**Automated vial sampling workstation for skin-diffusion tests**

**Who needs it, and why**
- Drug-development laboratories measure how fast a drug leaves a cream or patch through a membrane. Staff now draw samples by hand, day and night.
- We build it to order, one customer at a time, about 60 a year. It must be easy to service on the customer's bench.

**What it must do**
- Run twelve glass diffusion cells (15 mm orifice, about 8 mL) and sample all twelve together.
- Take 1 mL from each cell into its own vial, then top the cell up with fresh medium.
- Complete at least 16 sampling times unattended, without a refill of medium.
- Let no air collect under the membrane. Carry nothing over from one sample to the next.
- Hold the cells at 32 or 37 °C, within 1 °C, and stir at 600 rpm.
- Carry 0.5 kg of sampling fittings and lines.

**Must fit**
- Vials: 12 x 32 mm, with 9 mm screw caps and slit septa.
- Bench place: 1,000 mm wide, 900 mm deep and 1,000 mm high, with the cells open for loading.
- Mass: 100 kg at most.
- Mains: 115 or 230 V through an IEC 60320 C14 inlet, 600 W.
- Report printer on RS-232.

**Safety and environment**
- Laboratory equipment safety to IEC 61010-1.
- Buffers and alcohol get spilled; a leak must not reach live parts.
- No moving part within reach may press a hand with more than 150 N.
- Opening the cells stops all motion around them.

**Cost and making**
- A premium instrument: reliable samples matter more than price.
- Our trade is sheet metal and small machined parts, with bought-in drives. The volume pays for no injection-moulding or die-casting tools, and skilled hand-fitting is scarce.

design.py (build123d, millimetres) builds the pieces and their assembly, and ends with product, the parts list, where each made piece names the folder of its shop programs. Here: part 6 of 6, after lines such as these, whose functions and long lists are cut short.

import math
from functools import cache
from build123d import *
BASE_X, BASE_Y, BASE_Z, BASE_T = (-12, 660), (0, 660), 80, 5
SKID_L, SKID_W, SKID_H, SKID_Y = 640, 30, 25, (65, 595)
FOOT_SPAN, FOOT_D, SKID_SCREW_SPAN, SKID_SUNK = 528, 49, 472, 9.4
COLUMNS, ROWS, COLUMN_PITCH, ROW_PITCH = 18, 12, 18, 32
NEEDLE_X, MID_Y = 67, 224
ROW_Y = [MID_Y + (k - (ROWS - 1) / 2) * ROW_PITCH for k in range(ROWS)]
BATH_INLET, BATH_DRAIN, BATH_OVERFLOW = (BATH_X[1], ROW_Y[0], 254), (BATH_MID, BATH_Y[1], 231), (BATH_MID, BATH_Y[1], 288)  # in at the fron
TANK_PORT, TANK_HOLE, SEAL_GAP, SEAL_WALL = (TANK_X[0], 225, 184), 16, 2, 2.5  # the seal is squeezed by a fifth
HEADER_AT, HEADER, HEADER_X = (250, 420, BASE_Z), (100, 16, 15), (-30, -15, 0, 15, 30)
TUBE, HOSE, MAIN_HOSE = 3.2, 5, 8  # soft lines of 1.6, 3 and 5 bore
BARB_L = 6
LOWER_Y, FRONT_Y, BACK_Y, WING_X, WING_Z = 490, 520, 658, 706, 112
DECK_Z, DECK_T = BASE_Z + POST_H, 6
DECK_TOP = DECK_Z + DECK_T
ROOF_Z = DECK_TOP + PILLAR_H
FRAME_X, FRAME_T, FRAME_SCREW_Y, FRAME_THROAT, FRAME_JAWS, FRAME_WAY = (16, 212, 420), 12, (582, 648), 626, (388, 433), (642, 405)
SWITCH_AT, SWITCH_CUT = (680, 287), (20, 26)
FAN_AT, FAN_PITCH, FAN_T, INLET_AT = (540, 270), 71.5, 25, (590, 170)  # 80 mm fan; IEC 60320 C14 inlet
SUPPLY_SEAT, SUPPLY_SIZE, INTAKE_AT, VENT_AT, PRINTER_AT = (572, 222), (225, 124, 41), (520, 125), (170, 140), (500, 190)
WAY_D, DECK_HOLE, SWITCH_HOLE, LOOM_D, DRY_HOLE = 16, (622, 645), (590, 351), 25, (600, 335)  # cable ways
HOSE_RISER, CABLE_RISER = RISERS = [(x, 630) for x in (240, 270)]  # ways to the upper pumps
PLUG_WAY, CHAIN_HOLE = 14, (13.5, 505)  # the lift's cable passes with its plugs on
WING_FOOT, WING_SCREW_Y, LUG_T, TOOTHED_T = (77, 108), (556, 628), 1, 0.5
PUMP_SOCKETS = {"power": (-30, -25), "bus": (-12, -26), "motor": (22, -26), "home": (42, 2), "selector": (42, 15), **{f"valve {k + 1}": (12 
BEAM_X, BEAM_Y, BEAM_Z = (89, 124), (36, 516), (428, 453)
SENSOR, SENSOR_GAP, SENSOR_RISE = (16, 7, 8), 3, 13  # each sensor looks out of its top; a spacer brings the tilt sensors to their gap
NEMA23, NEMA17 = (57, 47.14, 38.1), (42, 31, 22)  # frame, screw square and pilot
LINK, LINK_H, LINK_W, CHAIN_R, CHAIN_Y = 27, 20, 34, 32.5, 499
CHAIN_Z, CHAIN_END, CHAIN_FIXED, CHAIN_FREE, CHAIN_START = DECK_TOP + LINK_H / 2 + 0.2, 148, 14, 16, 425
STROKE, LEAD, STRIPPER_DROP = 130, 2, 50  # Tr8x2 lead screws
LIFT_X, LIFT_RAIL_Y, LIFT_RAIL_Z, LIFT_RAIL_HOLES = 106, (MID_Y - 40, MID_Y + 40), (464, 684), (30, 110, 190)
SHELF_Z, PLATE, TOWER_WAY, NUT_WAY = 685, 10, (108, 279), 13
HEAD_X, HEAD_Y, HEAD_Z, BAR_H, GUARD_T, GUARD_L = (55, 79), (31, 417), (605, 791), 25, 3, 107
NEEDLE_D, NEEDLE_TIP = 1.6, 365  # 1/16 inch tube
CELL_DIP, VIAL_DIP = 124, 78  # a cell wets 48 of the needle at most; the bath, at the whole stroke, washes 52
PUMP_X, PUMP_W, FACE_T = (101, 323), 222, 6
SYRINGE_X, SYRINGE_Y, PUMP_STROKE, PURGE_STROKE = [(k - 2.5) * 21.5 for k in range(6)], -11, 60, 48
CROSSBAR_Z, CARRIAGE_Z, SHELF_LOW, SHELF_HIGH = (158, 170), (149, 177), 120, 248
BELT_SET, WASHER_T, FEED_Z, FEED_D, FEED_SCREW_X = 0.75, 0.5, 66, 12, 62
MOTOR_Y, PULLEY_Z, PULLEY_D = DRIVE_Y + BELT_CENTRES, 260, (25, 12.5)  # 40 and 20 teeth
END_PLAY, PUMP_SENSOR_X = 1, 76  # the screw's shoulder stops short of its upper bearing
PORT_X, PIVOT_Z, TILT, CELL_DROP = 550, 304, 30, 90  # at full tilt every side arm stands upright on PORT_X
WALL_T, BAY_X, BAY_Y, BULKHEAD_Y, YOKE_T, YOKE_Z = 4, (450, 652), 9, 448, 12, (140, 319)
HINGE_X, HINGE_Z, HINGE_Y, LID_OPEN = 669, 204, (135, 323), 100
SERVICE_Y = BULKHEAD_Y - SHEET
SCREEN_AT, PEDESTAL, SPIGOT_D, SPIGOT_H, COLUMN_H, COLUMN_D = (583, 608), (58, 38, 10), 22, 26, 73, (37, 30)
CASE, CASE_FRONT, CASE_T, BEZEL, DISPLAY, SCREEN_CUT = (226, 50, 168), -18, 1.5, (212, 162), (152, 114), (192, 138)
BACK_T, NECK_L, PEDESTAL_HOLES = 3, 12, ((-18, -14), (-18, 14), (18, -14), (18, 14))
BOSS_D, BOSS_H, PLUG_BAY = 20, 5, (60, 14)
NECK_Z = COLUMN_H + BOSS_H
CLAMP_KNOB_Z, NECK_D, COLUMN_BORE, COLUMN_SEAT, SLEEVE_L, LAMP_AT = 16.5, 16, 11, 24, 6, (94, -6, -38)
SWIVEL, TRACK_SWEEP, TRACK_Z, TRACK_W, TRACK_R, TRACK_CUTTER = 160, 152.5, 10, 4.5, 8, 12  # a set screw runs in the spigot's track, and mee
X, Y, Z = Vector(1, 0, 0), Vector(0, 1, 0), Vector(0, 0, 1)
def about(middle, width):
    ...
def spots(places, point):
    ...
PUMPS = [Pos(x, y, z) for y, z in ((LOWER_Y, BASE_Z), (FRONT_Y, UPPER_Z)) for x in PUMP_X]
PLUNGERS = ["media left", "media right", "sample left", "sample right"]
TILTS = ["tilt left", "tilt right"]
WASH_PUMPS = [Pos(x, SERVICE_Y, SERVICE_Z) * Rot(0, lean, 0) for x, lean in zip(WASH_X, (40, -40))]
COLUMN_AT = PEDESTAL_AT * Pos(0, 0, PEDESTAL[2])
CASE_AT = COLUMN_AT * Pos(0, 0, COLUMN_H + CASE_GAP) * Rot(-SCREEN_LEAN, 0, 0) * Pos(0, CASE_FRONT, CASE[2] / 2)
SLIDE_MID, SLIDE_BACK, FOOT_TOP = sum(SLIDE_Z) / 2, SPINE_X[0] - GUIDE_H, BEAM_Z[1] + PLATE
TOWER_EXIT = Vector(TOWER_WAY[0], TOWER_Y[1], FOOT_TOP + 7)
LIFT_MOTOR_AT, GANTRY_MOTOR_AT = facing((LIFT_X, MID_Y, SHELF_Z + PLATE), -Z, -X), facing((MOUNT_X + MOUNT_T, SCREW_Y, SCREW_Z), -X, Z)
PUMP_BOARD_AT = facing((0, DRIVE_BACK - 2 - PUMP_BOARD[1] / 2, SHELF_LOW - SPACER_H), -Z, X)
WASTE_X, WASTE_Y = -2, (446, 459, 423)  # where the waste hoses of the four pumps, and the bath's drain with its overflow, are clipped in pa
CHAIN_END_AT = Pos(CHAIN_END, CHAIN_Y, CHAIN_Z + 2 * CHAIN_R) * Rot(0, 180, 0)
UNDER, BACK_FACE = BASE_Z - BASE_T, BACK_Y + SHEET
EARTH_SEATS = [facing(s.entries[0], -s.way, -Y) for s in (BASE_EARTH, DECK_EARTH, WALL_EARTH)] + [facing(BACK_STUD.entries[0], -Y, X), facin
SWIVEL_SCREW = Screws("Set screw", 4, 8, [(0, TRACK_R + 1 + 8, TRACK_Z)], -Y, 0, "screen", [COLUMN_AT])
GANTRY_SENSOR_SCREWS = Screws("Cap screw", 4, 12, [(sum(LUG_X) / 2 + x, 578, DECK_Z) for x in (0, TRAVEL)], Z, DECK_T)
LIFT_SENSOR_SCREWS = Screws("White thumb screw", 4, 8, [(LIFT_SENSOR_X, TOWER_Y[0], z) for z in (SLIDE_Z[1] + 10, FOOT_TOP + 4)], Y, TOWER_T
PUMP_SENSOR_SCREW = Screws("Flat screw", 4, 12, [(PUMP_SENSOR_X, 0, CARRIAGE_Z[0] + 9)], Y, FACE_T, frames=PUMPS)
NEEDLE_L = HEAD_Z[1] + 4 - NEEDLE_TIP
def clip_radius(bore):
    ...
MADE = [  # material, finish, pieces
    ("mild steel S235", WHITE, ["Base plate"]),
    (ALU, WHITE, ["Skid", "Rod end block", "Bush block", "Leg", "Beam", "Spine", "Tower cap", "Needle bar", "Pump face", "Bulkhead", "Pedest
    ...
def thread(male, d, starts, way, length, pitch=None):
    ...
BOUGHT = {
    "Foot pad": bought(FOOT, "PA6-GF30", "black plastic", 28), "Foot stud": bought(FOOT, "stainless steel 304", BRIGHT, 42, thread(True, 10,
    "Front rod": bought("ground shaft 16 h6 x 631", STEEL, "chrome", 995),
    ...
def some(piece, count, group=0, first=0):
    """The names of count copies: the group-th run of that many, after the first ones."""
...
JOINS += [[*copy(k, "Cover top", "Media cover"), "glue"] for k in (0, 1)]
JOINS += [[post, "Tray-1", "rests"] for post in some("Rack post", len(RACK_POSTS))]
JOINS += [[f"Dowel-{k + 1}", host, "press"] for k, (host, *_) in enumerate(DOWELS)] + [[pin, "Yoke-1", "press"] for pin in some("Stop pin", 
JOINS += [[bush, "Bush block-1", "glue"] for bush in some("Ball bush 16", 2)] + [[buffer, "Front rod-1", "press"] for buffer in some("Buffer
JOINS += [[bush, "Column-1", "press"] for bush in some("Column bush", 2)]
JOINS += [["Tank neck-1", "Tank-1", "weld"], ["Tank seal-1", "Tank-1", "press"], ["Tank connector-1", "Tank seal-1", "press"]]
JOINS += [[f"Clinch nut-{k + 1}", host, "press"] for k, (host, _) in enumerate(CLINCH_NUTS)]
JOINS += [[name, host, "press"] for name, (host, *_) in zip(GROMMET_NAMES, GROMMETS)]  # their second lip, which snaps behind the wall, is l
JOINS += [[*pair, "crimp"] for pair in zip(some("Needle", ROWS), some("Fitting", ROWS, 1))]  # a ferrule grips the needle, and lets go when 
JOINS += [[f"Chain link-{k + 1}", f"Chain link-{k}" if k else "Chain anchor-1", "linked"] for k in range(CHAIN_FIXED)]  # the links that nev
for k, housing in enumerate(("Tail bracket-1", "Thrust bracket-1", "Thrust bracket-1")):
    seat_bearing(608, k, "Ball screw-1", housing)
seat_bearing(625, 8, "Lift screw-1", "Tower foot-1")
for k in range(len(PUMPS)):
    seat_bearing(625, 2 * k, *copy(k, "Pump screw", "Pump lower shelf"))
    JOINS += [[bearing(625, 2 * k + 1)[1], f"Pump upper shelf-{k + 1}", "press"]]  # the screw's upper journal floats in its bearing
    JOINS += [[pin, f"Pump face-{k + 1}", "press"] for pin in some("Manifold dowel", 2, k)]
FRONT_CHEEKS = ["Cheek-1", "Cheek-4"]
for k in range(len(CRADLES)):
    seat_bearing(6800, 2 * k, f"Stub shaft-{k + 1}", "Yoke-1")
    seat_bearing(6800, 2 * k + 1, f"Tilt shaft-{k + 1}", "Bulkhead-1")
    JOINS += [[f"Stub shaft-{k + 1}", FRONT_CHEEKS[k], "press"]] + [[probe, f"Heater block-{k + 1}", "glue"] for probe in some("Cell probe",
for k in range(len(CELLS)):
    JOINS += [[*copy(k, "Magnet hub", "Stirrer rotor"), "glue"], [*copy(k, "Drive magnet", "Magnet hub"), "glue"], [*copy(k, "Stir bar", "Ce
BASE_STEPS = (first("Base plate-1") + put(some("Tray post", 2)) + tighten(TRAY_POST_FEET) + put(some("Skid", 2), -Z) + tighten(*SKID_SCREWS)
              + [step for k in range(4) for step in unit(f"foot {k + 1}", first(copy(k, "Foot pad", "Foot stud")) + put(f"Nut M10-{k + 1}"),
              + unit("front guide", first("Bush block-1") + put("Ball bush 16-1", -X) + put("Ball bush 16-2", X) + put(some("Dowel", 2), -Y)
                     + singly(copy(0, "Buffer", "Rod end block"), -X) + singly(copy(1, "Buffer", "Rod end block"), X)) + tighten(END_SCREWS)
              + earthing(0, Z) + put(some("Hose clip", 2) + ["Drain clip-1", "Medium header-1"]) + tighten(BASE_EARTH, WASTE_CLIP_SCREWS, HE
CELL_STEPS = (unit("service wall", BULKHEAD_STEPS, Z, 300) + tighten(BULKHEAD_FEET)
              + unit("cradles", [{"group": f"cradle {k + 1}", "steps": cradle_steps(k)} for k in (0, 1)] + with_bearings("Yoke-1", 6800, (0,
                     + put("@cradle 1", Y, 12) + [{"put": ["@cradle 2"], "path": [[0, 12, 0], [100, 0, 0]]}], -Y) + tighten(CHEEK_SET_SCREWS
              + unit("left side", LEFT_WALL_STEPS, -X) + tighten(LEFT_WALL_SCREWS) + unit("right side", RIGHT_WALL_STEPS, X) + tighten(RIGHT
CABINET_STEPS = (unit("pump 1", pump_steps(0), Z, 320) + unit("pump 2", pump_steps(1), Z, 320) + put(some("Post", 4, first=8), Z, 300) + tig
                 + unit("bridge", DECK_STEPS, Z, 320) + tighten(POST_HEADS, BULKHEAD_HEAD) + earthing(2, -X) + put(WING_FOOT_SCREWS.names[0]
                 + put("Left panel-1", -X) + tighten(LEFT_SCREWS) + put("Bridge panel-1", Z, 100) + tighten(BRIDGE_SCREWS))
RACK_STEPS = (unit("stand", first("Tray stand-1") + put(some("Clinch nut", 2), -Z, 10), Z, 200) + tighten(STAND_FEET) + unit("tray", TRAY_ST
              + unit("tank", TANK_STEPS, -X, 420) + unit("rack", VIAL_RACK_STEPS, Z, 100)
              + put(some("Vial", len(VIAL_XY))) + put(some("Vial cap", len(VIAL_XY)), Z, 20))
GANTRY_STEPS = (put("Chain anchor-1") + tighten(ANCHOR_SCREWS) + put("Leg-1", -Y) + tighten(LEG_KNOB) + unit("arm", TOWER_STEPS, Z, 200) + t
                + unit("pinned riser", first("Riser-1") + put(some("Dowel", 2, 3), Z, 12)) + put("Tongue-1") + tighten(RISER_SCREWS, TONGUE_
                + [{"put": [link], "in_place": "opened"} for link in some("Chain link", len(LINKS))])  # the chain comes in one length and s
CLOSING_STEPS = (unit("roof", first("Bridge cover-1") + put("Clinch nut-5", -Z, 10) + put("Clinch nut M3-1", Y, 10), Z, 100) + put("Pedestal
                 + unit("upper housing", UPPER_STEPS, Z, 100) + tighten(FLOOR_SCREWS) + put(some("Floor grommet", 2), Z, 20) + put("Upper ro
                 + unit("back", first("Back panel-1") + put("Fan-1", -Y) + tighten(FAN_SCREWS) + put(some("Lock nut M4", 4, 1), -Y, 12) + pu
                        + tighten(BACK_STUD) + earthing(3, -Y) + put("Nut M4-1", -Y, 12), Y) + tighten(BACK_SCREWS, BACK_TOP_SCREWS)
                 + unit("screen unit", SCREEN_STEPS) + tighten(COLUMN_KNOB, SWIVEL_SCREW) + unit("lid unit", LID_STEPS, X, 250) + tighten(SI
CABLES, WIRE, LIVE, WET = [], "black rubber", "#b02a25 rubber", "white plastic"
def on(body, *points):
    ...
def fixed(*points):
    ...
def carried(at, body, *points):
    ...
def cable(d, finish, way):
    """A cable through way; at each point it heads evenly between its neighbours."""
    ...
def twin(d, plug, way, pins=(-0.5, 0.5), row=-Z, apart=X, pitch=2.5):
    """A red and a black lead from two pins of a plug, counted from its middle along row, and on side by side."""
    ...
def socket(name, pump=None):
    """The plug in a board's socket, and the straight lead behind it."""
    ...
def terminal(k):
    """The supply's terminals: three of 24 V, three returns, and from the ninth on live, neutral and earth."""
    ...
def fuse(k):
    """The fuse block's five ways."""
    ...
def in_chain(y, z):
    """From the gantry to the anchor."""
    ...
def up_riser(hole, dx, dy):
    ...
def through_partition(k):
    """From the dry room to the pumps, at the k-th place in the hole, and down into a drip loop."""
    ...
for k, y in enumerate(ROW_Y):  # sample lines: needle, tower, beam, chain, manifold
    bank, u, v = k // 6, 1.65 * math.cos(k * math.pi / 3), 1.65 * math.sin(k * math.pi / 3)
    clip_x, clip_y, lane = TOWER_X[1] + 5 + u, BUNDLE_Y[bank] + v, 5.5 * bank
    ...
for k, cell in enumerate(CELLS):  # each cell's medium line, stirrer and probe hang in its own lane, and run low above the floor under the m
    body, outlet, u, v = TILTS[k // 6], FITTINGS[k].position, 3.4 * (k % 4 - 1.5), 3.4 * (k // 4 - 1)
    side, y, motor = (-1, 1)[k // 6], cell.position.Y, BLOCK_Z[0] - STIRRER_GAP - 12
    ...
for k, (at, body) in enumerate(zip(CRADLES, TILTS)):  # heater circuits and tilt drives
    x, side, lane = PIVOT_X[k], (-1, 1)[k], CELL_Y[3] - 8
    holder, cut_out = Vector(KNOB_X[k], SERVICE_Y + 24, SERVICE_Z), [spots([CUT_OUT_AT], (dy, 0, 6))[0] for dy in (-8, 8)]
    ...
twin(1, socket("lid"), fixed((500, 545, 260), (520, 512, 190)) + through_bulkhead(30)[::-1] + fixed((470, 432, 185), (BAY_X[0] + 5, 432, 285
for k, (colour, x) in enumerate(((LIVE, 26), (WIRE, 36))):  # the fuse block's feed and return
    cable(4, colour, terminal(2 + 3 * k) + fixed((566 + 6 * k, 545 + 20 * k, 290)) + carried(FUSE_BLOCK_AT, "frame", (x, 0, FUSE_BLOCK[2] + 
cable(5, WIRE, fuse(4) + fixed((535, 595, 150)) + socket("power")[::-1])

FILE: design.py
for k, at in enumerate(PUMPS):
    for i, (d, start, name) in enumerate(((4, fuse(k) + fixed((515 + 4 * k, 560, 265)), "power"), (3, socket("bus") + fixed((502, 560, 300)), "bus"))):
        lane = 617 + 3 * k + 6 * i
        run = fixed((310, lane, 285)) + up_riser(CABLE_RISER, -2.2 + 4.4 * (k % 2), -2.2 + 4.4 * i) if k > 1 else fixed((375, lane, 220))
        x, y, _ = spots([PUMP_BOARD_AT], (*PUMP_SOCKETS[name], 0))[0]
        cable(d, WIRE, start + through_partition(2 * k + i) + run + carried(at, "frame", (x - 24 if k == 3 else x + 24, y + 4, 66)) + socket(name, k)[::-1])
    cable(4, WIRE, socket("motor", k) + carried(at, "frame", (44, 102, SHELF_LOW - 45), (66, 94, SHELF_LOW - 10), (62, MOTOR_Y, 185), (44, MOTOR_Y, SHELF_HIGH - 42), (27, MOTOR_Y, SHELF_HIGH - 42)))
    cable(1.5, WIRE, socket("home", k) + carried(at, "frame", (62, 60, SHELF_LOW - 36), (PUMP_SENSOR_X + 5, 14, SHELF_LOW), PUMP_SENSOR_SCREW.entries[0] + (5, 4, -14), PUMP_SENSOR_SCREW.entries[0] + (5, 4, -3.5)))
    for i, x in enumerate(SYRINGE_X):
        twin(1.2, socket(f"valve {i + 1}", k), carried(at, "frame", (x + 5, 36, 60), (x + 4, 30, 32)), row=X)


def from_waste(k, dy):
    """From the base's left edge, through the k-th clip."""
    return fixed(*[(WASTE_X + dx, WASTE_Y[k] + dy, BASE_Z + clip_radius(2 * HOSE if k < 2 else HOSE + TUBE)) for dx in (-10, 0, 12, 30)])


def from_header(k):
    return carried(Pos(HEADER_AT), "frame", *[(HEADER_X[k], 0, HEADER[2] + z) for z in (BARB_L, 40)], (HEADER_X[k] + 26, 0, 110 - 6 * k))


def from_wash_pump(k, x, lane):
    """From a barb of the k-th pump in an arch, and behind the lid over the left wall."""
    side, r, turn = (1, -1)[k], 10.5, math.radians(140)
    arch = carried(WASH_PUMPS[k], "frame", (x, -11, 30), *[(x + side * r * (1 - math.cos(t * turn)), -11 + t * t * (lane + 11 - SERVICE_Y), 35 + r * math.sin(t * turn)) for t in (0, 0.25, 0.5, 0.75, 1)])
    drop = arch[-1][1].X
    return arch + fixed((drop, lane, 352), (drop - 3, lane, 338), (drop - 18, lane, 329), (452, lane, 329))


def into_cabinet(z):
    """Through the gap between the lower pumps and the left wall."""
    return fixed((405, 422, z), (436, 446, z), (440, 480, z), (440, 505, z), (438, 526, z), (420, 546, z))


cable(MAIN_HOSE, WET, fixed(*[Vector(TANK_PORT) + q for q in ((11 + BARB_L, 0, 0), (34, 0, -2), (62, 4, -30), (52, 40, -76), (30, 110, -97))]))  # the pick-up lies on the tank's floor
cable(MAIN_HOSE, WET, fixed(*[Vector(TANK_PORT) - X * d for d in (24 + BARB_L, 42)], (36, 256, 176), (32, 390, 138), (48, 430, 116), (95, 432, 100)) + carried(Pos(HEADER_AT), "frame", *[(-HEADER[0] / 2 - d, 0, HEADER[2] / 2) for d in (40, BARB_L)]))
for k, at in enumerate(PUMPS):  # each selector takes medium from the header, and sends spent medium or the sample lines' purge to waste
    back, side, u = FACE_T + FEED_D, -1 if k == 3 else 1, (k % 2 - 0.5) * (HOSE + 0.2)
    for x in SYRINGE_X:
        cable(TUBE, WET, carried(at, "frame", (x, back + BARB_L, FEED_Z), (x, 42, FEED_Z - 2), (x, 62, 44), (x, 54, 26), (x, 42, 24)))
    feed, drain = [carried(at, "frame", (x + 24 * side, 60, FEED_Z + 12), (x + 3 * side, 42, FEED_Z + 14), (x, back + 12, FEED_Z + 14)) for x in (-7, 7)]
    waste = from_waste(k // 2, (k % 2 - 0.5) * HOSE) + fixed((290, 436 + 5.5 * k, BASE_Z + 6), (345, 434 + 5.5 * k, BASE_Z + 14)) + into_cabinet(132 - 6 * k)
    if k < 2:
        cable(HOSE, WET, from_header(k) + into_cabinet(172 - 6 * k) + feed)
        cable(HOSE, WET, waste + fixed((385, 556 + 4 * k, 148)) + drain)
    else:
        for way, v, z, end in ((from_header(k) + into_cabinet(196 - 6 * k), -2.6, 165, feed), (waste, 2.6, 150, drain)):
            cable(HOSE, WET, way + fixed((398, 600, z + u), (330, 625 + v, z + u), (250 + u, HOSE_RISER[1] + v, 220)) + up_riser(HOSE_RISER, u, v) + carried(at, "frame", (60 * side, 85 + v, FEED_Z - 4 + v)) + end)
    twin(1.2, socket("selector", k), carried(at, "frame", (26, 44, 86), (0, back + 6, FEED_Z + 32)), row=-Y, apart=-Y)
# The wash pump feeds the bath at its front end; it overflows at the rear, and the drain pump empties it from the sump.
cable(TUBE, WET, from_wash_pump(0, -8, 434) + fixed((440, 436, 314), (438, 438, 240), (400, 430, 200)) + from_header(4)[::-1])
cable(TUBE, WET, from_wash_pump(0, 8, 426.5) + fixed((439, 422, 314), (439, 380, 262), *[Vector(BATH_INLET) + (6, y, 0) for y in (280, 5 + BARB_L)]))
cable(TUBE, WET, from_wash_pump(1, -8, 430) + fixed((432, 438, 316), *[Vector(BATH_DRAIN) + q for q in ((8, 32, 16), (2, 22, 2), (0, 4 + BARB_L, 0))]))
cable(TUBE, WET, from_wash_pump(1, 8, 437.5) + fixed((440, 442, 314), (430, 444, 225), (330, 444, 206), (130, 441, 130)) + from_waste(2, HOSE / 2)[::-1])
cable(HOSE, WET, fixed(*[Vector(BATH_OVERFLOW) + q for q in ((0, 4 + BARB_L, 0), (-2, 18, -1), (-22, 30, -16))], (330, 438, 216), (130, 436, 136)) + from_waste(2, -TUBE / 2)[::-1])
LIFT_SOCKET = (LIFT_X, MID_Y + 27, SHELF_Z + PLATE + 42)
TOWER_DROP = on("gantry", *[(TOWER_WAY[0], y, z) for y, z in ((276, 720), (282, SHELF_Z), (284.8, 640), (284.8, 520), (284.8, 482))], TOWER_EXIT - Z, (TOWER_WAY[0], 315, BEAM_Z[1] + 5))
cable(4.5, WIRE, on("gantry", LIFT_SOCKET) + TOWER_DROP + on("gantry", (116, 385, BEAM_Z[1] + 4), (128, 412, BEAM_Z[1] + 3), (131, 445, 440), (138, 486, 420), (139, CHAIN_Y + 6, 440)) + in_chain(6, 0)
      + fixed((32, CHAIN_Y + 6, CHAIN_Z + 4), (*CHAIN_HOLE, DECK_TOP), (*CHAIN_HOLE, DECK_Z - 16), (24, 560, 300), (70, 614, 280), (340, 614, 280)) + through_partition(8)[::-1] + fixed((508, 606, 280)) + socket("lift")[::-1])
for q, z in zip(LIFT_SENSOR_SCREWS.entries, (668, FOOT_TOP + 3)):
    cable(1.5, WIRE, on("gantry", q + (SENSOR[0] / 2, 4, 0), q + (13, 9, 0), (106, 184, z), (92, 200, z), (91, 224, z), (92, 255, z), (96, 278, z + 1), (TOWER_WAY[0] - 5, 284, z + 9),
                        *[(TOWER_WAY[0] - 4, 284, h) for h in (500, 660) if h > z], (TOWER_WAY[0] - 4, 281, SHELF_Z), (TOWER_WAY[0] - 4, 275, 718), LIFT_SOCKET))
GANTRY_SOCKET = spots([GANTRY_MOTOR_AT], (0, NEMA23[0] / 2 + 3, -58))[0]


def up_deck(dx):
    return fixed((520, 616 + dx, 312), (585, 638 + dx, 332), *[(DECK_HOLE[0] + dx, DECK_HOLE[1], z) for z in (DECK_Z - 16, DECK_TOP, DECK_TOP + 14)])


cable(5, WIRE, socket("gantry") + up_deck(3) + fixed((644, 638, 409), (668, 632, 411), GANTRY_SOCKET))
for q in GANTRY_SENSOR_SCREWS.entries:
    lane, low = FRAME_WAY[0], DECK_TOP + 4
    ways = [(x + dx, lane, z) for x in FRAME_X if x > q.X for dx, z in ((-70, low), (-12, FRAME_WAY[1]), (12, FRAME_WAY[1]), (70, low))]
    cable(1.5, WIRE, fixed(q + (0, 3.5, 4), (q.X + 2, 612, low), (q.X + 12, 630, low), *ways, (575, 636, low), (590, 641, low), (640, 641, low), (660, 637, DECK_TOP + 14), GANTRY_SOCKET))
cable(4, WIRE, socket("screen") + fixed((505, 565, 282)) + up_deck(-3) + fixed((612, 645, 420), (594, 643, 430), (584, 630, 432), (583, 614, 438), (*SCREEN_AT, ROOF_Z))
      + carried(COLUMN_AT, "screen", (0, 0, 30), (0, 0, NECK_Z + NECK_L)) + carried(CASE_AT, "screen", (0, -CASE_FRONT - 3, PLUG_BAY[1] - SCREEN_CUT[1] / 2)))
twin(1.4, socket("fan"), fixed((496, 600, 140), (FAN_AT[0] - 52, 638, FAN_AT[1] - 44), (FAN_AT[0] - 40, 645, FAN_AT[1] - 30)), row=Y, apart=Y)
cable(3, WIRE, socket("printer") + fixed((PRINTER_AT[0], 600, 182), *[(PRINTER_AT[0], BACK_FACE - d, PRINTER_AT[1]) for d in (24, 8)]))
INLET_BACK, SWITCH_BACK = Vector(INLET_AT[0], BACK_FACE - 42, INLET_AT[1]), Vector(SWITCH_AT[0], FRONT_Y + 20, SWITCH_AT[1])


def into_wing(k):
    u, v = 4 * math.cos(k * math.tau / 5), 4 * math.sin(k * math.tau / 5)
    return fixed(*[(BAY_X[1] + dx, SWITCH_HOLE[0] + u, SWITCH_HOLE[1] + v) for dx in (-45, -10, 2, 18)])


for k, colour in enumerate(("#6b3d1e rubber", "#2456b3 rubber")):  # live and neutral
    dx = 10 * k - 5
    cable(2.6, colour, fixed(INLET_BACK + (dx, 0, 6), INLET_BACK + (dx, -14, 10), INLET_BACK + (dx, -26, 40), (582 + dx, 590, 325)) + into_wing(k) + fixed(SWITCH_BACK + (dx + 6, 38, 40), SWITCH_BACK + (dx, 16, 8), SWITCH_BACK + (dx, 0, 6)))
    cable(2.6, colour, fixed(SWITCH_BACK + (dx, 0, -6), SWITCH_BACK + (dx, 20, -4), SWITCH_BACK + (dx, 50, 38)) + into_wing(2 + k)[::-1] + fixed((592, 594 + 4 * k, 338)) + terminal(8 + k)[::-1])
EARTH, EARTH_PIN = "#5fa83a rubber", fixed(INLET_BACK - Z * 8, INLET_BACK + (-2, -18, -8))
LUGS = [carried(at, "frame", (16, 0, 16), (4.4, 0, TOOTHED_T + LUG_T)) for at in EARTH_SEATS]
EARTH_RISER = EARTH_PIN + fixed((572, 596, 190), (570, 604, 300))
cable(2.6, EARTH, EARTH_RISER + terminal(10)[::-1])
cable(2.6, EARTH, EARTH_PIN + fixed((570, 600, 135)) + LUGS[0])
cable(2.6, EARTH, EARTH_RISER + LUGS[1])
cable(2.6, EARTH, EARTH_RISER + fixed((596, 612, 342)) + LUGS[2])
cable(2.6, EARTH, EARTH_PIN + fixed((568, 600, 164), (558, 620, 168)) + LUGS[3])
cable(2.6, EARTH, EARTH_RISER + into_wing(4) + LUGS[4])


# ---------------------------------------------------------------- one sampling cycle
def traverse(start, end, seconds):
    """The gantry's run, with the chain rolling along."""
    count = math.ceil(abs(end - start) / 15)
    stations = [start + (end - start) * (k + 1) / count for k in range(count)]
    return [{"move": {"gantry": x, **{name: round(b - a, 3) for name, a, b in zip(CHAIN_BODIES, chain_bends(0), chain_bends(x))}}, "seconds": seconds / count, "steady": True} for x in stations]


def show():
    """Purge the lines to waste, top the cells up, draw the samples, fill a column of vials, and wash."""
    sample, media, vials, refill = PLUNGERS[2:], PLUNGERS[:2], 9 * COLUMN_PITCH, PUMP_STROKE / 10
    move = lambda seconds, *settings: [{"move": {name: value for names, value in settings for name in names}, "seconds": seconds}]
    return (traverse(0, PORT_TRAVEL, 1.1) + move(0.6, (TILTS, TILT), (STIRRERS, 720), (media, PUMP_STROKE)) + move(0.5, (["lift"], -CELL_DIP))
            + move(0.3, (sample, PURGE_STROKE)) + move(0.3, (sample, 0), (media, PUMP_STROKE - PURGE_STROKE / 10)) + move(0.4, (sample, PUMP_STROKE)) + move(0.4, (["lift"], 0))
            + traverse(PORT_TRAVEL, vials, 0.7) + move(0.4, (["lift"], -VIAL_DIP), (media, PUMP_STROKE - PURGE_STROKE / 10 - refill)) + move(0.5, (sample, 0), (TILTS, 0), (STIRRERS, 1440)) + move(0.3, (["lift"], 0))
            + traverse(vials, BATH_TRAVEL, 0.5) + move(0.5, (["lift"], -STROKE), (["wash pump", "drain pump"], 720)) + move(0.4, (["lift"], 0), (media, 0)) + traverse(BATH_TRAVEL, 0, 0.7))


MADE_THREADS = {"Skid": thread(False, 10, [(x, 0, 0) for x in about(0, FOOT_SPAN)], Z, SKID_H), "Column": thread(True, NECK_D, [(0, 0, NECK_Z + 2)], Z, NECK_L - 2, 1)}

if __name__ == "__main__":
    product = {
        "name": "Automated 12-cell transdermal diffusion sampler",
        "yearly": 60,
        "pieces": {**{piece: {"folder": piece.lower().replace(" ", "_"), "material": material, "finish": finish, **({"threads": MADE_THREADS[piece]} if piece in MADE_THREADS else {})}
                      for material, finish, pieces in MADE for piece in pieces}, **BOUGHT},
        "bodies": BODIES,
        "joins": JOINS,
        "joints": JOINTS,
        "couples": COUPLES,
        "drives": DRIVES,
        "loops": [{"between": [CHAIN_BODIES[-1], "gantry"], "at": list(CHAIN_END_AT.position), "axis": [0, 1, 0]}],
        "followers": [{"joint": "stripper", "between": ["Collar-1", "Needle guide-1"], "toward": -1}],
        "stops": [{"joint": "lid", "at": LID_OPEN, "between": ["Hinge leaf-1", "Hinge foot-1"]},
                  *[{"joint": name, "at": TILT, "between": [cheek, pin]} for name, cheek, pin in zip(TILTS, FRONT_CHEEKS, some("Stop pin", 2))],
                  *[{"joint": "screen", "at": at, "between": [SWIVEL_SCREW.names[0][0], "Pedestal-1"]} for at in (-SWIVEL, SWIVEL)]],
        "tools": [{"on": "Needle bar-1", "at": [NEEDLE_X, MID_Y, HEAD_Z[1]], "payload_kg": 0.5}],  # the middle of the row of fittings, which carry needles and tubes
        # Each pair is squared and screwed together before its dowel seats are reamed through both; mates are numbered and stay together
        "tolerances": {"together": [["Beam", "Tongue"], ["Tongue", "Riser"], ["Riser", "Saddle"], ["Cheek", "Heater block"]]},
        "cables": CABLES,
        "order": BASE_STEPS + CELL_STEPS + CABINET_STEPS + RACK_STEPS + GANTRY_STEPS + CLOSING_STEPS,
        "show": show(),
        "spec": {"grams": 73000,
                 "volts": 230, "watts": 600,
                 "hot": dict.fromkeys(some("Heater", 2), 45),  # the blocks' highest setting; a cartridge's sheath runs some 20 C above it
                 "flows": [{"of": "water", "bar": 1, "in": [NEEDLE_X, ROW_Y[0], NEEDLE_TIP + 3], "out": [NEEDLE_X, ROW_Y[0], NEEDLE_TIP + NEEDLE_L - 3], "bore": 0.7}]},
    }
